We fit out bathrooms for apartment developers, who keep asking for one unit at which two people can wash at the same time.
We need a wall-hung double bathroom vanity with two basins, two mixer taps and two drawers, delivered complete; we expect to sell 1,000 a year.

1. It goes into a 1,700 mm wide recess, with at least 30 mm free on each side, and stands out no more than 500 mm with the drawers shut.
2. Two adults stand side by side: basin centres at least 700 mm apart.
3. With the basins' front rims 850 mm above the floor, at least 300 mm stays clear underneath for cleaning.
4. Walls are masonry, or 38 mm studs at any spacing. Fitters must be able to correct 8 mm of height error after hanging.
5. It holds a 100 kg person leaning on any front corner or basin rim, with 9 kg of water in each basin and both drawers loaded and open.
6. Each drawer carries 9 kg, opens at least 250 mm and closes quietly. Nothing may project from the fronts to catch clothes.
7. Behind each basin are a 32 mm drain pipe and two G3/8 stop valves, 40 mm wide, at 150 mm centres. Drawers clear all pipework by 8 mm.
8. Basins take standard fittings: 35 mm tap hole, 45 mm waste hole for G1 1/4.
9. No overflow holes, which collect dirt, yet a tap left running must not flood the room. The drain keeps a water seal of at least 50 mm.
10. Mixers are one-handed, in our own square style, and give 5 to 8 l/min at 3 bar. They pass 16 bar on test, 200 N on the spout over its outlet and 150 N on the lever's tip. Hands need 120 mm between outlet and front rim.
11. A mixer can be changed without lifting its basin.
12. Dry mass is at most 90 kg.
13. Factory cost aim: 900 euros complete.

## Design

**What the wall has to hold**

1. **Load case.** The worst moment is a person on a front corner while both loaded drawers are open. The cabinet then turns about its lower rear edge and pulls on its hooks, 363 mm higher.
   - Person: 981 N × 445 / 363 = 1.2 kN. The corner lies 38 mm outside the outer hook, which therefore takes 5% more, 1.26 kN.
   - The rest: 111 kg of unit, water and storage at about 220 mm, plus 38 kg of drawers and contents moved out 300 mm, gives (1,089 × 220 + 373 × 300) / 363 = 0.97 kN. Over four hooks that is 0.24 kN each.
   - The outer hook sees about 1.5 kN outward. Downward it carries about 105 + 111/4 = 133 kg.

2. **A slotted rail, not separate wall plates.** The outer hooks sit 1,534 mm apart. That is no multiple of 400 or 600 mm, so one of two separate plates would miss its stud. A 1,552 mm steel rail has 34 mm slots at 50 mm pitch. An 8 mm screw fails to reach only about 24 mm in each pitch, less than a stud's width. At worst it stands 19 − 12 = 7 mm from the stud's edge, which may split; such a stud needs a nogging beside it. Four bought hangers rated at 150 kg hook over it, two per bay, and adjust 10 mm each way in height and depth.

3. **Wall screws.** The rail pries on its lower edge and overhangs its end screw, so that screw sees 1.5 × 55/34 × 367/350 = 2.5 kN. Timber design asks for 2.5 × 1.5 × 1.3 / 0.9 = 5.4 kN. A common 8 × 80 coach screw has 48 mm of thread, from which I expect only about 4 kN in softwood. The wall screws are therefore 8 × 100 and threaded over their whole length. Behind 20 mm of board and tile they have 75 mm of thread in the timber, so studs and noggings must be deeper than that. This gives 4 × 75 / 48 = 6.3 kN; a pull test must confirm it. It holds only if each end slot has timber behind it, so a stud wall may need a nogging there. In masonry, M8 bolts in resin-set sockets replace the screws. Units for such walls are packed with five, each rated for at least 2.5 kN of pull. Studs with nuts would stand out too far, because the upper rail is only 9 mm from the wall rail.

**A cabinet open at the back**

4. **Boards.** The carcase is 1,600 wide, 440 deep and 390 high, in 18 mm plywood with 1 mm ABS edge band. Two ends and a divider carry the hangers and runners. Two 100 mm rear rails leave 172 mm open between them for pipes. The boards are routed and joined with glued 8 mm dowels, so the cabinet needs no tooling of its own, which serves the cost aim.

5. **Opening without handles.** Push latches would work against soft-close runners. Instead a 48 mm gap runs between the 75 mm fascia and the 267 mm drawer fronts. A rail set back behind it leaves 23.5 mm for fingers behind the front. It also hides the inside and supports the top.

**Drawers that share their space with a trap**

6. **A notched box.** The trap's bottle reaches 272 mm from the wall. A plain box in front of it would be only about 140 mm deep. One drawer across both bays would have to pass two traps and carry 18 kg of contents besides about 18 kg of its own boards, more than the runners' 30 kg. I use two boxes, 390 mm deep, each with a notch 220 wide and 255 deep from the rear. Clearance is 16.5 mm in front of the bottle and about 10 mm beside a stop valve.

7. **Runners.** Bought 400 mm undermount soft-close runners carry 30 kg and open 300 mm. A drawer has about 15 litres of plywood, or 10 kg, so 9 kg of contents makes 19 kg. Box walls are 15 mm plywood in 6 mm rebates; floors are 18 mm. Washer-head screws in 9 mm holes let each front shift 2.5 mm each way.

**A top that grows**

8. **Acrylic, 15 mm.** The top has about 10 litres of material. In stone at 2.6 kg/l it would weigh 26 kg instead of 12 and take the unit to about 89 kg, leaving 1 kg under the limit. Acrylic is routed and polished without a mould.

9. **Elastic bed.** Over 20 °C each end moves 805 × 62×10⁻⁶ × 20 = 1.0 mm against the plywood. In silicone beads 12 mm wide and 1 mm thick this is a stretch of √2 − 1 = 41%, more than the 25% that common sealants take. The bed must become 2 mm thick, which brings the stretch down to 12%.

**Basins that cannot be left to overflow**

10. **Free-flow waste.** With no overflow hole, a plug that shuts could flood the room. The plug therefore stands 6 mm above its flange and lifts out for cleaning. The floor falls 3 degrees to the waste. The price is that nobody can fill the basin.

11. **Shape and process.** Each basin is about 555 wide and 387 deep, 130 high at the ledge and about 81 at the front rim. It is moulded in melamine in a tool with slides, because the ledge is hollow toward the wall. Two ribs and a flat pad carry the mixer. A 160 × 90 opening in the top lets a hand reach the fixing from the cabinet.

**Mixers of our own shape with bought insides**

12. **Body.** Milling the body from bar would start from 38 × 148 × 116 mm, or 5.5 kg of brass, 2,000 times a year. I cast it in silicon brass CC768S in a gravity die with sand cores for the waterway, then machine, polish and chrome it. The gallery wall is 4 mm at the flanks: at 16 bar, 1.6 × 30 / (2 × 4) = 6 MPa.

13. **Cartridge and flow.** A bought 25 mm ceramic cartridge does the valve work. At 6 l/min through one 4 mm port, water runs at 8 m/s and spends about 0.3 bar of velocity head, well below 3 bar. A 6 l/min aerator sets the flow.

14. **Fixing.** An M8 stud, a steel horseshoe plate and a rubber washer clamp the body. 200 N over the outlet needs 200 × 88 / 10.5 = 1.7 kN of clamping, or 46 MPa in the stud.

**Making**

- Router: all carcase and drawer boards, and the top.
- Zinc die casting: lever and base plate, then chrome.
- Turning and milling from brass bar: retaining nut and cap.
- Cutting from sheet: clamp plate in steel, its washer in EPDM.
- Bought: hangers, rail, runners, clips, bumpers, cartridges, aerators, hoses, wastes, traps, seals, screws, masonry anchors, dowels and edge band. None of them justifies tooling at 1,000 units a year.

**Assembly**

1. Band the boards. Dowel the divider to the bottom, then add rear rails, grip rails, ends and fascia.
2. Screw in hangers and runners.
3. Screw the rail to the wall, hook on the carcase and level it.
4. Lay the silicone beads and set the top on 2 mm packers, which come out once the beads have cured.
5. Build each mixer with cartridge, nut, cap, lever, aerator, stud and hoses, and test it.
6. Clamp mixer and waste to each basin, then bed the basin on the top with the hoses through its opening.
7. Fit traps and connect pipes.
8. Glue up the drawer boxes, add clips, fronts and bumpers, slide them in and align the fronts.

**Check against the brief**

1. Recess and depth: met; 1,610 mm wide leaves 45 mm each side for the 30 needed, and the depth is 445 of 500 mm.
2. Basin centres: met, 800 mm for 700.
3. Floor clearance: met, 850 − 406 − 81 = 363 mm for 300.
4. Walls and levelling: levelling met, 10 mm each way for 8. Walls not met on studs alone, because of the nogging condition above: can the developers build noggings in, and are their studs deeper than 75 mm? On masonry, the packed anchors must be tested for their 2.5 kN in the developers' own bricks or blocks: which do they use?
5. Leaning load: not shown yet. The wall screws in timber reckon at 6.3 kN of pull for the 5.4 needed, but the end screw also carries 1.3 × 367/350 = 1.4 kN downward across board and tile. Both must be worked out together before release; a second screw in the next slot, with timber behind it, would share them. Downward load within the hangers' rating, 133 of 150 kg; the outward pull that comes with it, the wall screws and the basin rim to be tested.
6. Drawers: load met, 19 of the runners' 30 kg; opening met, 300 mm for 250; nothing projects as a handle. Quiet closing to be tested. 20 kg of contents, common at this width, would use the runners' whole rating.
7. Pipe clearance: met as drawn, 110 − 95 − 4.5 = 10.5 mm at the valves for 8. Can the developers place valves within the 2.5 mm left? If not, the notch must be wider.
8. Holes: met, 35 and 45 mm.
9. Flooding: met while the drain is clear, as 6 l/min runs through the trap's 28 mm bore at only 0.16 m/s. A blocked drain would still flood: do the developers want taps that shut themselves off? Trap seal: met, 60 mm for 50.
10. Mixer: one-handed use met, by a single lever; the square style still needs the buyer's approval. 6 l/min, 16 bar and both handling loads to be tested. Hand room met, 144 mm in height for 120.
11. Mixer change: met, through the opening in the top.
12. Mass: met, 75 of 90 kg.
13. Cost: not costed; parts, tools and labour must be priced and added up against the 900 euros. Casting our own mixers is the largest risk to it.

The usual casting brass, CC754S, contains lead and is not dezincification-resistant. The body is therefore in CC768S, a lead-free, dezincification-resistant silicon brass, which costs more and needs casting trials. The mixer's drinking-water approval must be settled before sale.

The top's bed, which shears by its full thickness, stays open until it is thickened and has had a cycling test.

Trade-offs I accept:
- Closed fronts stand 1.5 mm proud of the fascia on their bumpers.
- The lever's set screw faces the wall, with 27 mm of room for a key.

The model below shows the wall screws for studs; the masonry anchors are not drawn.

design.py (build123d, millimetres) builds the pieces and their assembly, and ends with product, the parts list, where each made piece names the folder of its shop programs. Its other words: bodies: what moves as one, the first standing still; joins: how the copies of a body hold; joints: a tree, each at 0 in the pose drawn; stops: copies that meet at the end of a range; loops: pins that close a linkage; order: each copy with the way it comes from, and how far; show: about six seconds of the product at work; stands: false if it is held, hung or bolted down; mounted: what a wall, door or bench holds; carries: the load of its use; yearly: how many are made in a year; spec: the ratings, loads, sizes and flows of such a product. Part 1 of 2:

FILE: design.py
"""Wall-hung double vanity: two drawers, a solid-surface top, two vessel basins and two single-lever mixers."""
from math import cos, degrees, hypot, radians, sin, sqrt, tan

from build123d import *


# Carcase: the wall is y = 0; heights count from the underside
WIDTH, DEPTH, HEIGHT, BOARD = 1600, 440, 390, 18
FASCIA_H, FINGER_GAP, FRONT_GAP = 75, 48, 3
BAND, BAND_EASE = 1, 0.8  # edge band, which counts in the sizes of the boards
GRIP_H, GRIP_SETBACK = 140, 22  # the rail behind the finger gap
RAIL_H, ROUTED_R = 100, 5  # rear rails and routed inside corners
CASE_D, INNER_W = DEPTH - BOARD, WIDTH - 2 * BOARD
BAY = (INNER_W - BOARD) / 2
BAY_X, GRIP_Y, GRIP_Z = (BAY + BOARD) / 2, GRIP_SETBACK + BOARD / 2 - CASE_D, HEIGHT - GRIP_H
RAIL_SETBACK = 12  # the upper rail stands clear of the wall rail
RAILS = ((0, BOARD), (-RAIL_SETBACK, HEIGHT - RAIL_H))  # y of the back and z of the lower edge
FRONT_W, FRONT_H = (WIDTH - FRONT_GAP) / 2, HEIGHT - FASCIA_H - FINGER_GAP
DOWEL_D, DOWEL_L, LONG_DOWEL_L, FACE_DEEP, EDGE_DEEP = 8, 40, 60, 13, 29
BOTTOM_DOWELS, RAIL_DOWELS, GRIP_DOWELS, FASCIA_DOWELS = (-371, -211, -51), (14, 46), (25, 100), (18, 57)
MID_DOWEL = 43  # between divider and rear rails
UPRIGHT_XS = (-(WIDTH - BOARD) / 2, 0, (WIDTH - BOARD) / 2)
SCREW_D, SHORT_SCREW, FRONT_SCREW, LONG_SCREW, PILOT_D, PILOT_DEEP, CLEAR_D = 4, 16, 30, 40, 2.8, 15, 4.5

# Four hangers hook on a wall rail, and their screws level the cabinet and draw it to the wall. The rail's slots meet studs at any centres:
# it takes a screw in each stud and one in each end slot, into a nogging where no stud stands, or M8 anchors in masonry
WALL_RAIL_L, WALL_RAIL_H, WALL_RAIL_T, LIP_Y, LIP_Z = 1552, 60, 3, -10, 368
SLOT, SLOT_PITCH, SLOT_Z, WALL_SCREWS, WASHER_T, COACH_L = (34, 9), 50, LIP_Z - 26, (-750, -400, 0, 400, 750), 1.6, 100
HANGER_T, HANGER_Y, HOOK_X, HOOK_DROP, HOOK_NOTCH = 2, -RAIL_SETBACK - BOARD, (8, 22), 10, (30, 40)
HANGER_HOLES = {hand: [(HANGER_Y - 15 - 20 * i, LIP_Z - 25 - 20 * k) for i in range(4) for k in range(3) if (-1) ** (i + k) == hand] for hand in (1, -1)}  # screws from both sides of the divider miss each other

# Drawer boxes on 400 mm undermount runners (holes on the 32 mm grid from 37)
BOX_BOARD, FLOOR_T, GROOVE, PLAY = 15, BOARD, 6, 0.4
BOX_W, BOX_L, BOX_H, BOX_Z, FLOOR_Z = BAY - 12, 390, 180, 10, 13
NOTCH_W, NOTCH_L, BUMPER_T, BUMPER_X = 220, 255, 1.5, 340  # the notch passes the trap and two stop valves at 150 centres
STROKE, RUNNER_L, RUNNER_T, SLIDE_W, RUNNER_HOLE_Z = 300, 400, 2, 13, 36
RUNNER_HOLES = {1: (37, 165, 325), -1: (69, 197, 357)}
PIN_D, PIN_DEEP, PIN_X, PIN_Z, PIN_MOUTH = 6, 10, 7, 11, 10  # the runner makers' hook hole: 7 from the side, 11 above the bottom's underside
TRACK_X = (BAY - BOX_W) / 2 + BOX_BOARD + PIN_X
CLIP_T, BARB_Y, CLIP_HOLES = 8, 36, ((18, 12), (42, 12))
TENON_X, WALL_Z, NOTCH_Y = BOX_W / 2 - BOX_BOARD + GROOVE, FLOOR_Z + FLOOR_T, BOX_L - NOTCH_L
WALL_H, BACK_X, SLIDE_Z = BOX_H - WALL_Z, NOTCH_W / 2 + BOX_BOARD - GROOVE, BOX_Z + FLOOR_Z
BACK_SCREWS, NOTCH_SCREWS = (165, 305), (-70, 70)
FLOOR_SCREWS = [(s * x, BOX_L - BOX_BOARD / 2) for s in (-1, 1) for x in BACK_SCREWS] + [(x, NOTCH_Y - BOX_BOARD / 2) for x in NOTCH_SCREWS]
FRONT_SCREWS = [(x, z) for x in (-300, 300) for z in (-50, 50)]
ADJUST_D, ADJUST_HEAD = 9, 15  # wide holes under washer heads let a front be set 2.5 each way
FRONT_Z, FRONT_SHIFT = FRONT_H / 2 - BOARD - BOX_Z, (FRONT_W + FRONT_GAP) / 2 - BAY_X
CLIP_X = BAY / 2 - TRACK_X - SLIDE_W / 2
# Grooves and rebates, each by two opposite corners
SIDE_GROOVES = [((-GROOVE, -BOX_L / 2, FLOOR_Z), (0, BOX_L / 2, WALL_Z + PLAY))] + [((-GROOVE, s * BOX_L / 2, 0), (0, s * (BOX_L / 2 - BOX_BOARD), BOX_H)) for s in (-1, 1)]
FRONT_GROOVES = [((-TENON_X, BOX_BOARD - GROOVE, FLOOR_Z), (TENON_X, BOX_BOARD, WALL_Z + PLAY))]
NOTCH_SIDE_GROOVES = [((BOX_BOARD - GROOVE, -BOX_BOARD, -WALL_H / 2), (BOX_BOARD, 0, WALL_H / 2))]
NOTCH_FRONT_GROOVES = [((s * NOTCH_W / 2, -GROOVE, 0), (s * (NOTCH_W / 2 + BOX_BOARD), 0, WALL_H)) for s in (-1, 1)]

# Top
TOP_T, OVERHANG, TOP_CORNER, TOP_EASE = 15, 5, 12, 2
BED_T, BED_W = 1, 12  # the elastic bed under the top, which lets it grow and shrink on the carcase
TOP_Z = HEIGHT + BED_T
WASTE_OPENING, HAND_OPENING, HAND_R = 90, (160, 90), 20  # a hand reaches the mixer's fixing from the cabinet

# Basin: the origin is the middle of its back, on the top
BASIN_X, BASIN_W, BASIN_D, LEDGE_Z, RIM_Z, KNEE_Y, KNEE_R, RIM_R = 400, 560, 395, 130, 80, -100, 250, 2
FOOT_H, FOOT_INSET, FOOT_W, FOOT_R = 3, 64, 6, 22
# Foot, belly and brim, which guide the curve of the bowl's outside and inside: height, inset of front and sides, y of the back wall, corner radius
OUTSIDE = [(FOOT_H, 62, 80, 23), (16, 7, 80, 52), (135, 2, 80, 55)]  # cut off at the wall
INSIDE = [(11.5, 70, -178, 18), (20, 16, -110, 43), (135, 11, -89, 46)]
BOWL_BACK = [(7, 69, -177, 19), (15, 10.5, -104.5, 48), (135, 4.5, -82.5, 52)]  # the bowl as seen from under the ledge
HOLLOW = [(8.5, 64), (20.5, 12), (122, 8.5)]  # flank of the room under the ledge: height and inset
TAP_Y, TAP_HOLE, WASTE_Y, WASTE_HOLE = -47, 35, -240, 45  # standard tap hole, and waste hole for G1 1/4
DRAIN_Z, FALL, FLOOR_R, WASTE_SEAT_D, SEAT_SLOPE = 12, 3, 25, 70, tan(radians(30))  # the floor falls 3 degrees to a 120 degree seat
BOWL_T, RECESS, RECESS_H, RECESS_DRAFT = 9.5, (418, 168), 15, 10  # under the floor
HOLLOW_L, HOLLOW_DRAFT, PAD_W, PAD_Z, HAND_GAP = 175, 2, 60, 119, (185, 120)
HOLLOW_END, HOLLOW_R, RIB_X, RIB_T = ((-146, 0), (-98, 130)), 3, 105, 6  # its blunt front end (y, z), and the ribs that carry the ledge
WASTE_D, WASTE_PITCH, WASTE_END, FLANGE_D, PLUG_GAP, PLUG_STEM, TRAP_OUTLET = 41.9, 2.309, -70, 63, 6, 30, -75  # G1 1/4 waste and trap
SEAL_T, SEAL_FITTED, BACK_NUT_L = 2, 1.6, 32  # the back nut's hexagon stands below the top

# Mixer body: heights count from its foot
COLUMN_W, COLUMN_D, COLUMN_H, CROWN, EDGE_R = 38, 40, 114, 2.5, 2
SPOUT_REACH, SPOUT_Z, SPOUT_T, SPOUT_RISE, NOSE, NOSE_R, AERATOR_Y = 128, 91, 17, 4, 4, 5, -88
SPOUT_CROWN = 0.8  # on its top and underside, as draft for the die
SPOUT = Pos(0, -COLUMN_D / 2, SPOUT_Z) * Rot(-SPOUT_RISE, 0, 0)  # the root of the spout's underside
AERATOR_D, AERATOR_THREAD, AERATOR_SEAT, RELIEF_D, OUTLET_D = 24, 4, 7.5, 24.5, 18  # M24 x 1 aerator; the tap's lead runs out in a relief behind the thread
BORE_D, SEAT_Z, NUT_D, NUT_THREAD, FINE = 25.2, 84, 28, 7.5, 1  # 25 mm side-outlet cartridge under an M28 x 1 nut
GALLERY_D, GALLERY_Z, CHANNEL_W, CHANNEL_H, CHANNEL_Z = 30, (91, 101), 16, 5, (5, 9)  # cored waterway
SKIRT_D, SPOT_D, BLOCK_Z, CORE_R = 31, 28.4, 48, 1.5  # hollow foot
PORTS, PORT_D, PORT_DEEP, PEGS, PEG_D, PEG_HOLE, PEG_DEEP = ((-4.5, 3.8), (4.5, 3.8)), 4, 8, ((-7, -6), (7, -6)), 3, 3.3, 3
HOSES, HOSE_D, HOSE_TAIL, STUD_Y, STUD_D, STUD_L, STUD_IN = ((-6.5, 3.8), (6.5, 3.8)), 10, 14, -9.5, 8, 100, 10  # M10 x 1 tails and M8 stud
TAPPINGS = ((HOSES, HOSE_D, FINE, 9, 17, 30), ([(0, STUD_Y)], STUD_D, 1.25, 6.8, 13, 15))  # places, thread, pitch, drill, depth tapped and drilled
GLAND_D, GLAND_DEEP, GLAND_MOUTH, HOSE_RING_Z = 10.2, 3.5, 11, 1.9  # plain bores for the hoses' O-rings
LEAD_IN, LEAD_ANGLE = 0.5, 30  # for the cartridge's O-ring
BASE_W, BASE_T, BASE_R, BASE_EASE, BASE_SINK = 48, 5, 5, 1.5, 1
BASE_BORE, BASE_PLAY, SPIGOT_D, SPIGOT_L = 30, 0.3, TAP_HOLE - 1, 2
RING_D, RING_GROOVE, FOOT_RING_D, FOOT_GROOVE = 40, (2.9, 1.6), 34.5, (2.1, 1.2)  # O-rings on the ledge and under the body's foot
OUTER_DRAFT, INNER_DRAFT, DIE_R = 1, 1.5, 0.5  # on the die castings, twice as much on short walls
HOSE_L, HOSE_NECK, HOSE_SPLAY = 365, 50, 35  # long tails bring the ferrules out of the foot, where fingers turn them
CLAMP_D, CLAMP_T, CLAMP_SLOT, CLAMP_NUT = 52, 4.76, 13.6, (11, 30)  # a horseshoe round both hoses, and its long nut
CLAMP_Z = PAD_Z - SEAL_FITTED - CLAMP_T

# Lever, cap, nut and cartridge: heights count from the top of the body
LEVER_Z, LEVER_TOP, PADDLE_T, PADDLE_REACH, LEVER_EASE, HEEL_Y = 2, 29, 5, 80, 1.5, 2
LIFT, SWING, PIVOT_Z, TAIL, STEM, STEM_TOP = 25, 45, -2, 9, 8, 26.5
LEVER_WALL, LEVER_ROOF, BOSS_Z, BOSS_W, BOSS_Y, SOCKET, SOCKET_DRAFT = 2, 3.5, 15.5, 14, (-8, 10), STEM + 0.15, 0.6
GRUB_D, GRUB_Z, PLUG_D = 5, 20.5, 6
CAP_D, CAP_SKIRT, CAP_MOUTH, CAP_RELIEF, CAP_CONE = 32, 4.5, 23, (28.4, 2), (27, 9.5)
CAP_SLOT_W, CAP_SLOT_DEEP = 4, 2  # two slots in the cap's rim, under the lever, for a face spanner with 3 mm pins
DOME_R = hypot(CAP_D / 2, CAP_SKIRT - PIVOT_Z)  # the cap's dome is centred on the lever's pivot
CAP_H = PIVOT_Z + sqrt(DOME_R**2 - (CAP_MOUTH / 2 + 0.5) ** 2)
NUT_Z, NUT_BORE, NUT_HEX, CHAMFER = (-5, 4.2, 7.2), 19.6, 22, 0.6
SHOULDER_Z, DISC_Z, NECK_Z, SEAL_Z = NUT_Z[0], -19, 3, -11.5
DISC_TRAVEL = TAIL * sin(radians(LIFT))

UP, DOWN = (Align.CENTER, Align.CENTER, Align.MIN), (Align.CENTER, Align.CENTER, Align.MAX)


def block(xs, ys, zs, mode=Mode.ADD):
    with Locations((min(xs), min(ys), min(zs))):
        Box(*(max(v) - min(v) for v in (xs, ys, zs)), align=Align.MIN, mode=mode)


def grooves(corners):
    for pair in corners:
        block(*zip(*pair), Mode.SUBTRACT)


def rod(d, z0, z1, points=((0, 0),), mode=Mode.ADD):
    with Locations(*[(x, y, z0) for x, y in points]):
        Cylinder(d / 2, z1 - z0, align=UP, mode=mode)


def facing(point, way):
    return Plane(point, z_dir=way).location


def holes(points, way, d, deep):
    """Holes in a face that looks along way."""
    with Locations(*[facing(p, way) for p in points]):
        Cylinder(d / 2, deep, align=DOWN, mode=Mode.SUBTRACT)


def sunk_holes(points, way, deep, d=CLEAR_D, mouth=2 * SCREW_D):
    holes(points, way, d, deep)
    with Locations(*[facing(p, way) for p in points]):
        Cone(d / 2, mouth / 2, (mouth - d) / 2, align=DOWN, mode=Mode.SUBTRACT)


def turned(*profile):
    with BuildPart() as part:
        with BuildSketch(Plane.XZ):
            Polygon(*profile, align=None)
        revolve(axis=Axis.Z)
    return part.part


# Carcase. A hand of 1 is a face that looks toward +x, the left wall of a bay
def pilots(hand):
    return [(y - CASE_D, BOARD + RUNNER_HOLE_Z) for y in RUNNER_HOLES[hand]] + HANGER_HOLES[hand]


def fascia_holes(x=0):
    holes([(x, -CASE_D, HEIGHT - FASCIA_H + up) for up in FASCIA_DOWELS], (0, -1, 0), DOWEL_D, EDGE_DEEP)


def make_end(hand):
    with BuildPart() as part:
        block((0, -hand * BOARD), (BAND - CASE_D, 0), (BAND, HEIGHT))
        dowels = [(y, BOARD / 2) for y in BOTTOM_DOWELS] + [(y - BOARD / 2, z + up) for y, z in RAILS for up in RAIL_DOWELS] + [(GRIP_Y, GRIP_Z + up) for up in GRIP_DOWELS]
        holes([(0, y, z) for y, z in dowels], (hand, 0, 0), DOWEL_D, FACE_DEEP)
        holes([(0, y, z) for y, z in pilots(hand)], (hand, 0, 0), PILOT_D, PILOT_DEEP)
        fascia_holes(-hand * BOARD / 2)
    return part.part


def make_divider():
    with BuildPart() as part:
        with BuildSketch(Plane.YZ):
            with Locations((BAND - CASE_D, BOARD)):
                Rectangle(CASE_D - BAND, HEIGHT - BOARD, align=Align.MIN)
            for y, z in RAILS:
                with Locations((0, z + RAIL_H / 2)):
                    RectangleRounded(2 * (BOARD - y), RAIL_H + 2 * ROUTED_R + 2, ROUTED_R, mode=Mode.SUBTRACT)
        extrude(amount=BOARD / 2, both=True)
        holes([(BOARD / 2, GRIP_Y, GRIP_Z + up) for up in GRIP_DOWELS], (1, 0, 0), DOWEL_D, BOARD)
        holes([(BOARD / 2, y, z) for y, z in pilots(1) + pilots(-1)], (1, 0, 0), PILOT_D, BOARD)
        holes([(0, y, BOARD) for y in BOTTOM_DOWELS], (0, 0, -1), DOWEL_D, EDGE_DEEP)
        holes([(0, y - BOARD, z + MID_DOWEL) for y, z in RAILS], (0, 1, 0), DOWEL_D, EDGE_DEEP)
        fascia_holes()
    return part.part


def make_bottom():
    with BuildPart() as part:
        block((-INNER_W / 2, INNER_W / 2), (BAND - CASE_D, 0), (0, BOARD))
        holes([(0, y, BOARD) for y in BOTTOM_DOWELS], (0, 0, 1), DOWEL_D, FACE_DEEP)
        for s in (-1, 1):
            holes([(s * INNER_W / 2, y, BOARD / 2) for y in BOTTOM_DOWELS], (s, 0, 0), DOWEL_D, EDGE_DEEP)
    return part.part


WALLS = [(side * BAY_X - hand * BAY / 2, hand) for side in (-1, 1) for hand in (1, -1)]  # x and hand of the bays' four walls


def make_rear_rail(upper):
    wide, deep = HOOK_NOTCH
    with BuildPart() as part:
        with BuildSketch(Plane.XZ):
            Rectangle(INNER_W, RAIL_H, align=(Align.CENTER, Align.MIN))
            if upper:
                with Locations(*[(x, RAIL_H) for x in UPRIGHT_XS]):
                    RectangleRounded(BOARD + 2 * wide, 2 * deep, ROUTED_R, mode=Mode.SUBTRACT)  # for the hangers' hooks
        extrude(amount=BOARD)
        holes([(0, -BOARD, MID_DOWEL)], (0, -1, 0), DOWEL_D, FACE_DEEP)
        for s in (-1, 1):
            holes([(s * INNER_W / 2, -BOARD / 2, up) for up in RAIL_DOWELS], (s, 0, 0), DOWEL_D, EDGE_DEEP)
    return part.part


def make_grip_rail():
    with BuildPart() as part:
        block((-BAY / 2, BAY / 2), (-BOARD / 2, BOARD / 2), (BAND, GRIP_H))
        for s in (-1, 1):
            holes([(s * BAY / 2, 0, up) for up in GRIP_DOWELS], (s, 0, 0), DOWEL_D, EDGE_DEEP)
    return part.part


def make_fascia():
    with BuildPart() as part:
        block((BAND - WIDTH / 2, WIDTH / 2 - BAND), (-BOARD, 0), (BAND, FASCIA_H - BAND))
        holes([(x, 0, up) for x in UPRIGHT_XS for up in FASCIA_DOWELS], (0, 1, 0), DOWEL_D, FACE_DEEP)
    return part.part


# Edge band is bought on the roll, bonded hot, and trimmed and drilled with its board
def make_band_round(w, h):
    """All round a front, with both its edges eased."""
    with BuildPart() as part:
        Box(w, BOARD, h, align=(Align.CENTER, Align.MAX, Align.CENTER))
        fillet(part.edges(), BAND_EASE)
        Box(w - 2 * BAND, 2 * BOARD, h - 2 * BAND, mode=Mode.SUBTRACT)
    return part.part


def make_upright_band(end):
    """Up the front edge of the divider or of an end, and along the underside of an end."""
    with BuildPart() as part:
        block((-BOARD / 2, BOARD / 2), (-CASE_D, BAND - CASE_D), (0 if end else BOARD, HEIGHT))
        if end:
            block((-BOARD / 2, BOARD / 2), (-CASE_D, 0), (0, BAND))
        fascia_holes()
    return part.part


def make_top():
    with BuildPart() as part:
        with BuildSketch() as plan:
            Rectangle(WIDTH + 2 * OVERHANG, DEPTH + OVERHANG, align=(Align.CENTER, Align.MAX))
            fillet(plan.vertices().group_by(Axis.Y)[0], TOP_CORNER)
        extrude(amount=TOP_T)
        fillet(part.edges().group_by(Axis.Z)[-1], TOP_EASE)
        with BuildSketch():
            with Locations((-BASIN_X, WASTE_Y), (BASIN_X, WASTE_Y)):
                Circle(WASTE_OPENING / 2)
            with Locations((-BASIN_X, HANGER_Y), (BASIN_X, HANGER_Y)):
                RectangleRounded(*HAND_OPENING, HAND_R, align=(Align.CENTER, Align.MAX))
        extrude(amount=TOP_T, mode=Mode.SUBTRACT)
    return part.part


def make_top_bed():
    """Beads of silicone along the middle of the upper edges of fascia, grip rails, ends and divider; packers keep their thickness until they have cured."""
    fascia_y = -CASE_D - BOARD / 2
    with BuildPart() as part:
        with BuildSketch():
            with Locations((0, fascia_y), (0, GRIP_Y)):
                Rectangle(WIDTH - BOARD + BED_W, BED_W)
            for x, back in zip(UPRIGHT_XS, (0, HANGER_Y, 0)):
                with Locations((x, back)):
                    Rectangle(BED_W, back - fascia_y, align=(Align.CENTER, Align.MAX))
        extrude(amount=BED_T)
    return part.part


def make_drawer_front():
    with BuildPart() as part:
        Box(FRONT_W - 2 * BAND, BOARD, FRONT_H - 2 * BAND, align=(Align.CENTER, Align.MAX, Align.CENTER))
        holes([(x - FRONT_SHIFT, 0, z) for x, z in FRONT_SCREWS], (0, 1, 0), PILOT_D, PILOT_DEEP)
    return part.part


# Drawer box, with its origin in the middle of its lower front edge
def make_drawer_side():
    with BuildPart() as part:
        block((-BOX_BOARD, 0), (-BOX_L / 2, BOX_L / 2), (0, BOX_H))
        grooves(SIDE_GROOVES)
    return part.part


def make_inner_front():
    with BuildPart() as part:
        block((-TENON_X, TENON_X), (0, BOX_BOARD), (0, BOX_H))
        grooves(FRONT_GROOVES)
        holes([(x, BOX_BOARD, FRONT_Z + z) for x, z in FRONT_SCREWS], (0, 1, 0), ADJUST_D, BOX_BOARD)
    return part.part


def make_drawer_bottom():
    with BuildPart() as part:
        with BuildSketch():
            with Locations((0, BOX_L)):
                Rectangle(2 * (TENON_X - PLAY), BOX_L - BOX_BOARD + GROOVE - PLAY, align=(Align.CENTER, Align.MAX))
                RectangleRounded(NOTCH_W, 2 * NOTCH_L, ROUTED_R, mode=Mode.SUBTRACT)
        extrude(amount=FLOOR_T)
        sunk_holes([(x, y, 0) for x, y in FLOOR_SCREWS], (0, 0, -1), FLOOR_T)
        holes([(s * (CLIP_X - x), BOX_BOARD + y, 0) for s in (-1, 1) for x, y in CLIP_HOLES], (0, 0, -1), PILOT_D, SHORT_SCREW - CLIP_T + 1)
        sunk_holes([(s * (BAY / 2 - TRACK_X), BOX_L, PIN_Z) for s in (-1, 1)], (0, 1, 0), PIN_DEEP, PIN_D, PIN_MOUTH)
    return part.part


def make_drawer_back():
    with BuildPart() as part:
        block((BACK_X, TENON_X), (-BOX_BOARD / 2, BOX_BOARD / 2), (0, WALL_H))
        holes([(x, 0, 0) for x in BACK_SCREWS], (0, 0, -1), PILOT_D, LONG_SCREW - FLOOR_T + 1)
    return part.part

def make_notch_side():
    with BuildPart() as part:
        block((0, BOX_BOARD), (-NOTCH_L - GROOVE, 0), (-WALL_H / 2, WALL_H / 2))
        grooves(NOTCH_SIDE_GROOVES)
    return part.part


def make_notch_front():
    with BuildPart() as part:
        block((-NOTCH_W / 2 - BOX_BOARD, NOTCH_W / 2 + BOX_BOARD), (-BOX_BOARD, 0), (0, WALL_H))
        grooves(NOTCH_FRONT_GROOVES)
        holes([(x, -BOX_BOARD / 2, 0) for x in NOTCH_SCREWS], (0, 0, -1), PILOT_D, LONG_SCREW - FLOOR_T + 1)
    return part.part

# Basin
def tub(rows):
    with BuildPart() as part:
        for t in (k / 8 for k in range(9)):
            z, inset, y, r = ((1 - t) ** 2 * a + 2 * t * (1 - t) * b + t**2 * c for a, b, c in zip(*rows))
            with BuildSketch(Plane.XY.offset(z)), Locations((0, inset - BASIN_D)):
                RectangleRounded(BASIN_W - 2 * inset, BASIN_D - inset + y, r, align=(Align.CENTER, Align.MIN))
        loft()
    return part.part


def under_rim(drop=0):
    """All that lies below the level ledge and the rim, which falls to the front."""
    slope = (LEDGE_Z - RIM_Z) / (BASIN_D + KNEE_Y)
    with BuildPart() as part:
        with BuildSketch(Plane.YZ.shift_origin((0, 0, -drop))) as side:
            Polygon((100, -100), (100, LEDGE_Z), (KNEE_Y, LEDGE_Z), (-BASIN_D - 100, RIM_Z - 100 * slope), (-BASIN_D - 100, -100), align=None)
            fillet(side.vertices().sort_by_distance((KNEE_Y, LEDGE_Z))[0], KNEE_R)
        extrude(amount=BASIN_W, both=True)
    return part.part


def seat_z(d):
    """The height of the waste's conical seat at a diameter."""
    return DRAIN_Z - (WASTE_SEAT_D - d) / 2 * SEAT_SLOPE


def over_floor(drop=0):
    """All that lies above the bowl's floor, a shallow cone about the waste."""
    rise = (BASIN_W - WASTE_SEAT_D / 2) * tan(radians(FALL))
    return Pos(0, WASTE_Y, DRAIN_Z - drop) * turned((0, 0), (WASTE_SEAT_D / 2, 0), (BASIN_W, rise), (BASIN_W, LEDGE_Z), (0, LEDGE_Z))


def bowl_room():
    with BuildPart() as part:
        add(tub(INSIDE))
        add(over_floor(), mode=Mode.INTERSECT)
        fillet(part.faces().filter_by(GeomType.CONE)[0].outer_wire().edges(), FLOOR_R)
    return part.part


def floor_recess():
    """The underside follows the fall, so that the floor keeps its thickness."""
    with BuildPart() as part:
        with BuildSketch(Plane.XY.offset(FOOT_H)), Locations((0, WASTE_Y)):
            RectangleRounded(*RECESS, FOOT_R)
        extrude(amount=RECESS_H, taper=RECESS_DRAFT)
        add(over_floor(BOWL_T), mode=Mode.SUBTRACT)
    return part.part


def waste_hole():
    r = WASTE_HOLE / 2
    return Pos(0, WASTE_Y) * turned((0, 0), (r, 0), (r, seat_z(WASTE_HOLE)), (WASTE_SEAT_D / 2, DRAIN_Z), (0, DRAIN_Z))


def hand_gap():
    with BuildPart() as part:
        with BuildSketch():
            Trapezoid(*HAND_GAP, 85, rotation=180, align=(Align.CENTER, Align.MIN))
        extrude(amount=INSIDE[1][0])
    return part.part


def ledge_hollow():
    """The room under the ledge, open to the wall: two ribs, a flat pad for the mixer's clamp, and a gap in its floor for hand and hoses."""
    with BuildPart() as part:
        for y, less in ((0, 0), (HOLLOW_L, HOLLOW_DRAFT)):
            flank = [(BASIN_W / 2 - inset - less, min(z + less, HOLLOW[-1][0] - less)) for z, inset in HOLLOW]
            with BuildSketch(Plane.XZ.offset(y)):
                with BuildLine():
                    Bezier(*flank)
                    Bezier(*[(-x, z) for x, z in flank])
                    for x, z in (flank[0], flank[-1]):
                        Line((x, z), (-x, z))
                make_face()
        loft()
        add(tub(BOWL_BACK), mode=Mode.SUBTRACT)
        with BuildSketch(Plane.YZ):
            Polygon(*HOLLOW_END[::-1], (-BASIN_D, 0), (-BASIN_D, LEDGE_Z), align=None)
        extrude(amount=BASIN_W, both=True, mode=Mode.SUBTRACT)
        fillet(part.faces().filter_by(GeomType.PLANE).sort_by(Axis.Y)[0].edges(), HOLLOW_R)
        with BuildSketch(), Locations((-RIB_X, 0), (RIB_X, 0)):
            Trapezoid(RIB_T + 2 * HOLLOW_DRAFT, HOLLOW_L, 90 - degrees(HOLLOW_DRAFT / HOLLOW_L), align=(Align.CENTER, Align.MAX))
        extrude(amount=LEDGE_Z, mode=Mode.SUBTRACT)
        block((-PAD_W / 2, PAD_W / 2), (-HOLLOW_L, 0), (PAD_Z, LEDGE_Z), Mode.SUBTRACT)
        add(hand_gap())
    return part.part


def make_basin():
    with BuildPart() as part:
        add(tub(OUTSIDE))
        add(under_rim(), mode=Mode.INTERSECT)
        add(bowl_room(), mode=Mode.SUBTRACT)
        rim = [f for f in part.faces() if f.geom_type in (GeomType.PLANE, GeomType.CYLINDER) and f.bounding_box().min.Z > RIM_Z - 5]
        fillet([e for f in rim for e in f.edges() if sum(e in g.edges() for g in rim) == 1], RIM_R)
        add(floor_recess(), mode=Mode.SUBTRACT)
        with BuildSketch(Plane.XY.offset(FOOT_H)):
            for inset, mode in ((FOOT_INSET, Mode.ADD), (FOOT_INSET + FOOT_W, Mode.SUBTRACT)):
                RectangleRounded(BASIN_W - 2 * inset, 2 * (BASIN_D - inset), FOOT_R + FOOT_INSET - inset, mode=mode)
            with Locations((0, WASTE_Y)):
                Circle(WASTE_SEAT_D / 2 + 5)
        extrude(amount=-FOOT_H)
        split(bisect_by=Plane.XZ)
        add(ledge_hollow(), mode=Mode.SUBTRACT)
        rod(TAP_HOLE, PAD_Z, LEDGE_Z, [(0, TAP_Y)], Mode.SUBTRACT)
        add(waste_hole(), mode=Mode.SUBTRACT)
    return part.part


# Mixer
def crowned(reach=COLUMN_D / 2, grow=0.0):
    """The plan of column, spout and lever: flat flanks, a crowned back, and a crowned front at y = -reach."""
    x, front, back = COLUMN_W / 2 + grow, -reach - grow, COLUMN_D / 2 + grow
    nose, corner = (NOSE, NOSE_R) if reach > COLUMN_D else (CROWN, EDGE_R)
    with BuildSketch() as plan:
        with BuildLine():
            ThreePointArc((-x, front + nose), (0, front), (x, front + nose))
            ThreePointArc((-x, back - CROWN), (0, back), (x, back - CROWN))
            for s in (-x, x):
                Line((s, front + nose), (s, back - CROWN))
        make_face()
        for end, r in ((0, corner), (-1, EDGE_R)):
            fillet(plan.vertices().group_by(Axis.Y)[end], max(r + grow, 1))
    return plan.sketch


def core(d, z0, z1):
    with BuildPart() as part:
        rod(d, z0, z1)
        fillet(part.edges().filter_by(GeomType.CIRCLE), CORE_R)
    return part.part


def waterway():
    """The cored gallery round the cartridge, and the channel from it to the outlet."""
    low, high = CHANNEL_Z
    floor = [(COLUMN_D / 2, low), (0, low), (AERATOR_Y / 2, high), (AERATOR_Y, high)]
    with BuildPart() as part:
        with BuildSketch(SPOUT * Plane.YZ.location):
            Polygon(*floor[::-1], *[(y, z + CHANNEL_H) for y, z in floor], align=None)
        extrude(amount=CHANNEL_W / 2, both=True)
        fillet([e for e in part.edges() if e.bounding_box().size.Y > CHANNEL_H], CORE_R)
        add(core(GALLERY_D, *GALLERY_Z))
        with Locations(SPOUT * Pos(0, AERATOR_Y)):
            add(core(OUTLET_D, -CHANNEL_H, high + CHANNEL_H + 0.2))
    return part.part


def spout():
    with BuildPart() as part:
        with BuildSketch(SPOUT * Plane.XZ.offset(-COLUMN_D / 2).location):
            with BuildLine():
                for z, crown in ((0, SPOUT_CROWN), (SPOUT_T, -SPOUT_CROWN)):
                    ThreePointArc((-COLUMN_W, z + 4 * crown), (0, z), (COLUMN_W, z + 4 * crown))
                for x in (-COLUMN_W, COLUMN_W):
                    Line((x, 4 * SPOUT_CROWN), (x, SPOUT_T - 4 * SPOUT_CROWN))
            make_face()
        extrude(amount=SPOUT_REACH + 5)
        extrude(crowned(SPOUT_REACH), 2 * COLUMN_H, dir=(0, 0, 1), mode=Mode.INTERSECT)
    return part.part


def make_mixer_body():
    with BuildPart() as part:
        extrude(crowned(), COLUMN_H, dir=(0, 0, 1))
        add(spout())
        add(waterway(), mode=Mode.SUBTRACT)
        for d, deep in ((BORE_D, COLUMN_H - SEAT_Z), (NUT_D - FINE, NUT_THREAD + 1.5 * FINE), (NUT_D, NUT_THREAD)):
            holes([(0, 0, COLUMN_H)], (0, 0, 1), d, deep)
        with Locations((0, 0, COLUMN_H - NUT_THREAD - 1.5 * FINE)):
            Cone(BORE_D / 2, BORE_D / 2 + LEAD_IN, LEAD_IN / tan(radians(LEAD_ANGLE)), align=DOWN, mode=Mode.SUBTRACT)
        with Locations(SPOUT):
            rod(AERATOR_D, -1, AERATOR_THREAD, [(0, AERATOR_Y)], Mode.SUBTRACT)
            rod(RELIEF_D, AERATOR_THREAD, AERATOR_SEAT, [(0, AERATOR_Y)], Mode.SUBTRACT)
        add(core(SKIRT_D, -2 * CORE_R, BLOCK_Z - 1), mode=Mode.SUBTRACT)
        rod(SPOT_D, 0, BLOCK_Z, mode=Mode.SUBTRACT)
        for points, d, _, drill, tapped, drilled in TAPPINGS:
            with Locations(*[(x, y, BLOCK_Z) for x, y in points]):
                add(turned((0, 0), (d / 2, 0), (d / 2, tapped), (drill / 2, tapped), (drill / 2, drilled), (0, drilled + 0.3 * drill)), mode=Mode.SUBTRACT)
        rod(GLAND_D, BLOCK_Z, BLOCK_Z + GLAND_DEEP, HOSES, Mode.SUBTRACT)
        with Locations(*[(x, y, BLOCK_Z) for x, y in HOSES]):
            Cone(GLAND_MOUTH / 2, 0, GLAND_MOUTH / 2, align=UP, mode=Mode.SUBTRACT)
        rod(PORT_D, SEAT_Z - PORT_DEEP, SEAT_Z, PORTS, Mode.SUBTRACT)
        rod(PEG_HOLE, SEAT_Z - PEG_DEEP, SEAT_Z, PEGS, Mode.SUBTRACT)
    return part.part


def make_base_plate():
    lean = SPIGOT_L * tan(radians(2 * INNER_DRAFT))
    with BuildPart() as part:
        with BuildSketch():
            RectangleRounded(BASE_W, BASE_W, BASE_R)
        extrude(amount=BASE_T, taper=2 * OUTER_DRAFT)
        fillet(part.edges().group_by(Axis.Z)[-1], BASE_EASE)
        extrude(Pos(0, 0, BASE_T) * crowned(grow=BASE_PLAY), BASE_SINK, dir=(0, 0, -1), mode=Mode.SUBTRACT)
        Cone(BASE_BORE / 2, BASE_BORE / 2 + BASE_T * tan(radians(2 * INNER_DRAFT)), BASE_T, align=UP, mode=Mode.SUBTRACT)
        add(turned((BASE_BORE / 2, 0), (SPIGOT_D / 2, 0), (SPIGOT_D / 2 - lean, -SPIGOT_L), (BASE_BORE / 2 + lean, -SPIGOT_L)))  # centres it in the tap hole
        with BuildSketch(Plane.XZ):
            for d, z, groove, turn in ((RING_D, 0, RING_GROOVE, 0), (FOOT_RING_D, BASE_T - BASE_SINK, FOOT_GROOVE, 180)):
                with Locations((d / 2, z)):
                    Trapezoid(*groove, 90 - 2 * INNER_DRAFT, rotation=turn, align=(Align.CENTER, Align.MIN))
        revolve(axis=Axis.Z, mode=Mode.SUBTRACT)
    return part.part


def drafted(z0, z1, reach, grow, draft):
    """The crowned plan from z0 to z1, narrowing by the draft."""
    return loft([Pos(0, 0, z0) * crowned(reach, grow), Pos(0, 0, z1) * crowned(reach, grow - abs(z1 - z0) * tan(radians(draft)))], mode=Mode.PRIVATE)


def make_lever(drilled=True):
    under, roof, half = LEVER_TOP - PADDLE_T, LEVER_TOP - LEVER_ROOF, COLUMN_D / 2
    with BuildPart() as part:
        add(drafted(under, LEVER_TOP, PADDLE_REACH, 0, 2 * OUTER_DRAFT))
        fillet(part.edges().group_by(Axis.Z)[-1], LEVER_EASE)
        add(drafted(under, LEVER_Z, half, 0, OUTER_DRAFT))
        add(drafted(LEVER_Z, roof, half, -LEVER_WALL, INNER_DRAFT), mode=Mode.SUBTRACT)
        with BuildSketch(Plane.XY.offset(roof)), Locations((0, sum(BOSS_Y) / 2)):
            RectangleRounded(BOSS_W, BOSS_Y[1] - BOSS_Y[0], EDGE_R)
        extrude(amount=BOSS_Z - roof, taper=INNER_DRAFT)
        fillet(part.edges().filter_by(Plane.XY).filter_by_position(Axis.Z, roof - 0.01, roof + 0.01), DIE_R)
        with BuildSketch(Plane.XY.offset(STEM_TOP)):
            Rectangle(SOCKET, SOCKET)  # seat for the cartridge's 8 mm square stem
        extrude(amount=BOSS_Z - STEM_TOP, taper=-SOCKET_DRAFT, mode=Mode.SUBTRACT)
        split(bisect_by=Plane((0, HEEL_Y, LEVER_Z), z_dir=(0, -sin(radians(LIFT + 1)), cos(radians(LIFT + 1)))))
        if drilled:
            holes([(0, half, GRUB_Z)], (0, 1, 0), GRUB_D, half - STEM / 2 + 1)
            holes([(0, half, GRUB_Z)], (0, 1, 0), PLUG_D, 2 * LEVER_WALL)
    return part.part


def make_retaining_nut():
    low, mid, high = NUT_Z
    r = NUT_D / 2
    with BuildPart() as part:
        add(turned((0, low), (r - CHAMFER, low), (r, low + CHAMFER), (r, mid - CHAMFER), (r - CHAMFER, mid), (0, mid)))
        with BuildSketch(Plane.XY.offset(mid)):
            RegularPolygon(NUT_HEX / 2, 6, major_radius=False)
        extrude(amount=high - mid)
        rod(NUT_BORE, low, high, mode=Mode.SUBTRACT)
    return part.part


def make_cap():
    relief, relief_top, mouth = CAP_RELIEF[0] / 2, CAP_SKIRT + CAP_RELIEF[1], CAP_MOUTH / 2
    with BuildPart() as part:
        with BuildSketch(Plane.XZ):
            with BuildLine():
                Polyline((mouth + 0.5, CAP_H), (mouth, CAP_H), (mouth, CAP_CONE[1]), (CAP_CONE[0] / 2, relief_top), (relief, relief_top), (relief, CAP_SKIRT),
                         (NUT_D / 2, CAP_SKIRT), (NUT_D / 2, 0), (CAP_D / 2, 0), (CAP_D / 2, CAP_SKIRT))
                RadiusArc((CAP_D / 2, CAP_SKIRT), (mouth + 0.5, CAP_H), -DOME_R)
            make_face()
        revolve(axis=Axis.Z)
        with Locations((0, 0, CAP_H - CAP_SLOT_DEEP)):
            Box(CAP_D, CAP_SLOT_W, CAP_H, align=UP, mode=Mode.SUBTRACT)
    return part.part


def horseshoe(thick):
    with BuildPart() as part:
        with BuildSketch() as plan:
            Circle(CLAMP_D / 2)
            with Locations(*HOSES):
                SlotCenterPoint((0, CLAMP_D / 2), (0, 0), CLAMP_SLOT, mode=Mode.SUBTRACT)
            fillet(plan.vertices().group_by(Axis.Y)[-1] + [plan.vertices().sort_by_distance((0, 0))[0]], EDGE_R)
            with Locations((0, STUD_Y)):
                Circle(STUD_D / 2 + 0.25, mode=Mode.SUBTRACT)
        extrude(amount=thick)
    return part.part


def make_clamp_plate():
    return horseshoe(CLAMP_T)


def make_clamp_washer():
    return horseshoe(SEAL_T)


# Bought units. Their insides are only sketched, without gaskets, washers, rollers, springs and latches
def make_cartridge_housing():
    seat = SEAT_Z - COLUMN_H
    with BuildPart() as part:
        add(turned((0, seat), (12.5, seat), (12.5, SEAL_Z - 1), (11.4, SEAL_Z - 1), (11.4, SEAL_Z + 1), (12.5, SEAL_Z + 1), (12.5, SHOULDER_Z), (9.5, SHOULDER_Z),
                   (9.5, NECK_Z), (8.05, NECK_Z), (8.05, -7), (10.5, -7), (10.5, DISC_Z), (0, DISC_Z)))
        rod(PEG_D - 0.1, seat - PEG_DEEP + 0.5, seat, PEGS)
        rod(PORT_D, seat, DISC_Z, PORTS, Mode.SUBTRACT)
        block((-6, 6), (-13, 13), (DISC_Z, DISC_Z + 5), Mode.SUBTRACT)  # side windows
        with Locations(Location((0, 0, NECK_Z - 2), -100 - SWING)):
            Cylinder(10, 2, 2 * SWING + 20, align=None, mode=Mode.SUBTRACT)  # its ends stop the swing
    return part.part


def make_cartridge_swivel():
    lean = lambda z: (STEM / 2 / cos(radians(LIFT)) + (z - PIVOT_Z) * tan(radians(LIFT)), z)
    with BuildPart() as part:
        rod(16, -7.05, NECK_Z)
        rod(20.9, -11.9, -7.05)
        block((-6.05, 6.05), (-11, 11), (-12, -9), Mode.SUBTRACT)  # guide for the disc
        with Locations(Location((0, 0, NECK_Z - 1.9), -100)):
            Cylinder(9.4, 1.9, 20, align=None)
        with BuildSketch(Plane.YZ):
            Polygon((-STEM / 2, NECK_Z), (-STEM / 2, 0), (-6.6, -6), (-6.6, -10), (4.2, -10), lean(-2.4), lean(NECK_Z), align=None)
        extrude(amount=STEM / 2 + 0.05, both=True, mode=Mode.SUBTRACT)
        with Locations(facing((0, 0, PIVOT_Z), (1, 0, 0))):
            Cylinder(1.5, 12)
    return part.part


def make_cartridge_stem():
    half, top = STEM / 2, STEM_TOP
    with BuildPart() as part:
        with BuildSketch(Plane.YZ):
            Polygon((half, top), (-half, top), (-half, PIVOT_Z - 2), (-1, PIVOT_Z - TAIL), (1, PIVOT_Z - TAIL), (half, PIVOT_Z - 2), align=None)
            with Locations((0, PIVOT_Z - TAIL)):
                Circle(2.5)
            with Locations((0, PIVOT_Z)):
                Circle(1.53, mode=Mode.SUBTRACT)
        extrude(amount=half, both=True)
    return part.part


def make_cartridge_disc():
    with BuildPart() as part:
        rod(17, DISC_Z, -9.05)
        rod(20.6, DISC_Z, -9.05, [(0, DISC_TRAVEL)], Mode.INTERSECT)
        for s in (-1, 1):
            block((s * 6, s * 9), (-9, 9), (-12, -9), Mode.SUBTRACT)
        block((-STEM / 2 - 0.05, STEM / 2 + 0.05), (-2.53, 2.53), (PIVOT_Z - TAIL - 3, -9), Mode.SUBTRACT)
    return part.part


def make_screw_plug():
    r = PLUG_D / 2
    return turned((0, -4.2), (r - 0.3, -4.2), (r + 0.5, -2.8), (r, -2.8), (r, 0), (4, 0), (3.5, 0.8), (0, 0.8))


def make_aerator():
    with BuildPart() as part:
        add(turned((8, 0), (11, 0), (11, -3), (AERATOR_D / 2, -3), (AERATOR_D / 2, -13), (8, -13)))
        for s in (-1, 1):
            block((s * 11, s * 13), (-13, 13), (-13, -9), Mode.SUBTRACT)  # spanner flats
    return part.part


def make_hose():
    with BuildPart() as part:
        with BuildLine(Plane.XZ) as run:
            FilletPolyline((0, -HOSE_NECK - 1), (0, -200), (HOSE_SPLAY, -290), (HOSE_SPLAY, -HOSE_L), radius=100)
        with BuildSketch(Plane.XY.offset(-HOSE_NECK - 1)):
            Circle(5.5)
            Circle(3, mode=Mode.SUBTRACT)
        sweep(path=run.line)
        add(turned((3, HOSE_TAIL), (HOSE_D / 2, HOSE_TAIL), (HOSE_D / 2, 0), (6, 0), (6, -3), (4.5, -3), (4.5, -HOSE_NECK), (6, -HOSE_NECK), (6, -HOSE_NECK - 30), (3, -HOSE_NECK - 30)))
        with Locations((0, 0, HOSE_RING_Z)):
            add(make_ring(7.8, HOSE_D + 1, -1, 1), mode=Mode.SUBTRACT)  # groove for its O-ring
        with BuildSketch(Plane.XY.offset(-HOSE_L)), Locations((HOSE_SPLAY, 0)):
            RegularPolygon(9.5, 6, major_radius=False)
            Circle(3, mode=Mode.SUBTRACT)
        extrude(amount=-14)
        rod(16.66, -HOSE_L - 14, -HOSE_L - 5, [(HOSE_SPLAY, 0)], Mode.SUBTRACT)  # G3/8 union nut
    return part.part


def make_waste_body():
    cone = [(d / 2, seat_z(d) + SEAL_FITTED) for d in (WASTE_D, FLANGE_D)]
    with BuildPart() as part:
        add(turned((17, WASTE_END), (WASTE_D / 2, WASTE_END), *cone, (FLANGE_D / 2, DRAIN_Z), (17, DRAIN_Z - 2)))
        block((-18, 18), (-1.5, 1.5), (-PLUG_STEM - 10, -PLUG_STEM))
        rod(12, -PLUG_STEM - 10, -10)
        rod(8.2, -PLUG_STEM, 0, mode=Mode.SUBTRACT)
    return part.part


def make_flange_seal():
    """A tapered washer, which fills the seat round the waste's flange."""
    proud = (SEAL_T - SEAL_FITTED) / 2
    under = [(d / 2, seat_z(d) - proud) for d in (WASTE_D + 0.1, WASTE_SEAT_D)]
    over = [(d / 2, seat_z(d) + SEAL_FITTED + proud) for d in (FLANGE_D, WASTE_D + 0.1)]
    return turned(*under, (WASTE_SEAT_D / 2, DRAIN_Z), (FLANGE_D / 2, DRAIN_Z), *over)


def make_waste_plug():
    """The basin has no overflow, so its plug stands on its stem clear of the flange and can't shut."""
    z = DRAIN_Z + PLUG_GAP
    return turned((0, -PLUG_STEM), (4, -PLUG_STEM), (4, z), (31, z), (31, z + 2), (24, z + 4), (0, z + 5))

def make_back_nut():
    return make_hexagon(50, 12, WASTE_D, turned((0, 0), (24, 0), (24, BACK_NUT_L - 3), (31, BACK_NUT_L - 3), (31, BACK_NUT_L), (0, BACK_NUT_L)))


def make_trap():
    with BuildPart() as part:
        add(turned((0, -165), (32, -165), (32, -45), (16, -40), (16, -8), (26, -5), (26, 12), (0, 12)))
        with Locations(facing((0, 0, TRAP_OUTLET), (0, 1, 0))):
            Cylinder(16, -WASTE_Y, align=UP)
        add(turned((0, -162), (29, -162), (29, -49), (16, -49), (16, -150), (14, -150), (14, 0), (WASTE_D / 2, 0), (WASTE_D / 2, 12), (0, 12)), mode=Mode.SUBTRACT)
        holes([(0, -WASTE_Y, TRAP_OUTLET)], (0, 1, 0), 28, -WASTE_Y - 20)
    return part.part


def make_wall_rail():
    t, low = WALL_RAIL_T, LIP_Z - WALL_RAIL_H
    with BuildPart() as part:
        with BuildSketch(Plane.YZ):
            back = [(0, low), (0, LIP_Z - 16), (LIP_Y + t, LIP_Z - 11), (LIP_Y + t, LIP_Z)]
            Polygon(*back, (LIP_Y, LIP_Z), (LIP_Y, LIP_Z - 12.5), (-t, LIP_Z - 17.5), (-t, low), align=None)
        extrude(amount=WALL_RAIL_L / 2, both=True)
        with BuildSketch(Plane.XZ), Locations((0, SLOT_Z)), GridLocations(SLOT_PITCH, 0, WALL_RAIL_L // SLOT_PITCH, 1):
            SlotOverall(*SLOT)
        extrude(amount=t, mode=Mode.SUBTRACT)
    return part.part

def make_hanger(hand):
    lip, front, middle = LIP_Y + WALL_RAIL_T, HANGER_Y - 86, hand * sum(HOOK_X) / 2
    with BuildPart() as part:
        block((0, hand * HANGER_T), (front, HANGER_Y), (LIP_Z - 75, LIP_Z + 20))
        block((0, hand * 26), (front + 10, HANGER_Y), (LIP_Z - 14, LIP_Z + 20))
        with BuildSketch(Plane.YZ.offset(hand * HOOK_X[0])):
            Polygon((HANGER_Y, LIP_Z), (lip, LIP_Z), (lip, LIP_Z - HOOK_DROP + 2), (lip + 2, LIP_Z - HOOK_DROP), (lip + 5, LIP_Z - HOOK_DROP), (lip + 5, LIP_Z + 10), (HANGER_Y, LIP_Z + 10), align=None)
        extrude(amount=hand * (HOOK_X[1] - HOOK_X[0]))
        with Locations(*[facing((middle, front + 10, LIP_Z + z), (0, -1, 0)) for z in (-5, 11)]):
            Cylinder(5, 4, align=UP)  # the screws for height and depth
        sunk_holes([(hand * HANGER_T, y, z) for y, z in HANGER_HOLES[hand]], (hand, 0, 0), HANGER_T)
    return part.part


def make_runner_rail(hand):
    with BuildPart() as part:
        block((0, hand * RUNNER_T), (3, RUNNER_L), (3, 45))
        block((0, hand * 42), (3, RUNNER_L), (3, 5))
        block((hand * (TRACK_X - 2), hand * (TRACK_X + 2)), (20, RUNNER_L), (5, SLIDE_Z - 10))
        block((hand * (TRACK_X - 4.9), hand * (TRACK_X + 4.9)), (20, RUNNER_L), (SLIDE_Z - 10.4, SLIDE_Z - 1.55))
        block((hand * (TRACK_X + 8), hand * (TRACK_X + 12)), (20, 24), (5, 13))  # stop tab
        sunk_holes([(hand * RUNNER_T, y, RUNNER_HOLE_Z) for y in RUNNER_HOLES[hand]], (hand, 0, 0), RUNNER_T)
    return part.part


def make_runner_slide(hand):
    half, front, back = SLIDE_W / 2, BOX_BOARD - BUMPER_T, BOX_L - BUMPER_T
    with BuildPart() as part:
        block((-half, half), (front + 1, back + 3), (-12, 0))
        block((1.5 - half, half - 1.5), (0, RUNNER_L), (-10.5, -1.5), Mode.SUBTRACT)
        block((-2.5, 2.5), (0, RUNNER_L), (-12, -10), Mode.SUBTRACT)
        block((0, hand * half), (front + BARB_Y - 0.1, front + BARB_Y + 7), (-CLIP_T - 0.5, 0), Mode.SUBTRACT)  # window for the clip
        block((hand * half, hand * 12), (24 + STROKE, 30 + STROKE), (-15, -9))  # stop tab
        block((-half, half), (back, back + 3), (0, PIN_Z + 6))
        with Locations(facing((0, back, PIN_Z), (0, -1, 0))):
            add(turned((0, 0), (PIN_D / 2 - 0.1, 0), (PIN_D / 2 - 0.1, 6), (1, 9), (0, 9)))
    return part.part


def make_clip():
    with BuildPart() as part:
        with BuildSketch():
            Polygon((0.2, 0), (52, 0), (52, 22), (8, 22), (8, 6), (2.2, 6), (2.2, BARB_Y + 6), (20, BARB_Y + 6), (20, BARB_Y + 9), (2, BARB_Y + 9),
                    (-0.8, BARB_Y + 1), (-0.8, BARB_Y), (0.2, BARB_Y), align=None)
        extrude(amount=CLIP_T / 2, both=True)
        for s in (-1, 1):
            sunk_holes([(x, y, s * CLIP_T / 2) for x, y in CLIP_HOLES], (0, 0, s), CLIP_T)
    return part.part


def make_ring(bore, d, z0, z1):
    return turned((bore / 2, z0), (d / 2, z0), (d / 2, z1), (bore / 2, z1))


def make_hexagon(flats, high, bore=0, plus=None):
    with BuildPart() as part:
        with BuildSketch():
            RegularPolygon(flats / 2, 6, major_radius=False)
        extrude(amount=high)
        if plus:
            add(plus)
        if bore:
            Hole(bore / 2)
    return part.part


def make_wood_screw(length, washer_head=False):
    r = SCREW_D / 2
    head = [(0, 3), (4, 3), (4, 1), (ADJUST_HEAD / 2, 1), (ADJUST_HEAD / 2, 0), (r, 0)] if washer_head else [(0, 0), (2 * r, 0), (r, -r)]
    return turned(*head, (r, 2.4 * r - length), (0.15, -length), (0, -length))


def make_dowel(length, out):
    r = DOWEL_D / 2 - 0.05
    return turned((0, out), (r - 1, out), (r, out - 1), (r, out - length + 1), (r - 1, out - length), (0, out - length))


# Places
FLIP = {1: Rot(0, 0, 0), -1: Rot(0, 180, 0)}
TURN = {1: Rot(0, 0, 0), -1: Rot(0, 0, 180)}
SIDES = (-1, 1)
DRAWERS = [Pos(s * BAY_X, -CASE_D - BUMPER_T, BOARD + BOX_Z) for s in SIDES]
FRONTS = [d * Pos(s * FRONT_SHIFT, 0, FRONT_Z) * FLIP[s] for d, s in zip(DRAWERS, SIDES)]
RUNNERS = [(Pos(x, -CASE_D, BOARD), hand) for x, hand in WALLS]
CLIPS = [(d * Pos(-hand * CLIP_X, BOX_BOARD, FLOOR_Z - CLIP_T / 2), hand) for d in DRAWERS for hand in (1, -1)]
BASINS = [Pos(s * BASIN_X, 0, TOP_Z + TOP_T) for s in SIDES]
WASTES = [b * Pos(0, WASTE_Y) for b in BASINS]
TAPS = [b * Pos(0, TAP_Y) for b in BASINS]
BODIES = [t * Pos(0, 0, LEDGE_Z + BASE_T - BASE_SINK) for t in TAPS]
HEADS = [b * Pos(0, 0, COLUMN_H) for b in BODIES]
UPRIGHTS, REAR_RAILS = ("Left end-1", "Divider-1", "Right end-1"), ("Lower rail-1", "Upper rail-1")
# Each dowel: the board whose edge holds it, the board whose face takes it, its place, and the way that it points
DOWELS = [("Divider-1", "Bottom-1", (0, y, BOARD), (0, 0, -1)) for y in BOTTOM_DOWELS]
DOWELS += [("Divider-1", rail, (0, y - BOARD, z + MID_DOWEL), (0, 1, 0)) for rail, (y, z) in zip(REAR_RAILS, RAILS)]
for s, end, grip in ((-1, UPRIGHTS[0], "Grip rail-1"), (1, UPRIGHTS[2], "Grip rail-2")):
    DOWELS += [("Bottom-1", end, (s * INNER_W / 2, y, BOARD / 2), (s, 0, 0)) for y in BOTTOM_DOWELS]
    DOWELS += [(rail, end, (s * INNER_W / 2, y - BOARD / 2, z + up), (s, 0, 0)) for rail, (y, z) in zip(REAR_RAILS, RAILS) for up in RAIL_DOWELS]
    DOWELS += [(grip, end, (s * INNER_W / 2, GRIP_Y, GRIP_Z + up), (s, 0, 0)) for up in GRIP_DOWELS]
DOWELS += [(upright, "Fascia-1", (x, -CASE_D, HEIGHT - FASCIA_H + up), (0, -1, 0)) for upright, x in zip(UPRIGHTS, UPRIGHT_XS) for up in FASCIA_DOWELS]


def copies(piece, places):
    return [place * piece for place in places]


if __name__ == "__main__":
    short_screw = make_wood_screw(SHORT_SCREW)
    wall_fixings = [facing((x, -WALL_RAIL_T, SLOT_Z), (0, -1, 0)) for x in WALL_SCREWS]
    assembly = Compound(children=[
        Pos() * make_bottom(),  # Bottom-1
        Pos(-INNER_W / 2, 0) * make_end(1),  # Left end-1
        Pos(INNER_W / 2, 0) * make_end(-1),  # Right end-1
        Pos() * make_divider(),  # Divider-1
        Pos(0, *RAILS[0]) * make_rear_rail(False),  # Lower rail-1
        Pos(0, *RAILS[1]) * make_rear_rail(True),  # Upper rail-1
        *copies(make_grip_rail(), [Pos(s * BAY_X, GRIP_Y, GRIP_Z) for s in SIDES]),  # Grip rail
        Pos(0, -CASE_D, HEIGHT - FASCIA_H) * make_fascia(),  # Fascia-1
        Pos(0, -CASE_D, HEIGHT - FASCIA_H / 2) * make_band_round(WIDTH, FASCIA_H),  # Fascia band-1
        *copies(make_upright_band(True), [Pos(x, 0) for x in UPRIGHT_XS[::2]]),  # End band
        Pos() * make_upright_band(False),  # Divider band-1
        Pos(0, BAND / 2 - CASE_D) * Box(INNER_W, BAND, BOARD, align=UP),  # Bottom band-1
        *copies(Box(BAY, BOARD, BAND, align=UP), [Pos(s * BAY_X, GRIP_Y, GRIP_Z) for s in SIDES]),  # Grip rail band
        *copies(make_dowel(DOWEL_L, FACE_DEEP - 1), [facing(at, way) for _, _, at, way in DOWELS]),  # Dowel
        *copies(make_dowel(LONG_DOWEL_L, LONG_DOWEL_L / 2), [facing((0, GRIP_Y, GRIP_Z + up), (1, 0, 0)) for up in GRIP_DOWELS]),  # Long dowel
        *copies(make_hanger(1), [Pos(x, 0) for x, hand in WALLS if hand > 0]),  # Left hanger
        *copies(make_hanger(-1), [Pos(x, 0) for x, hand in WALLS if hand < 0]),  # Right hanger
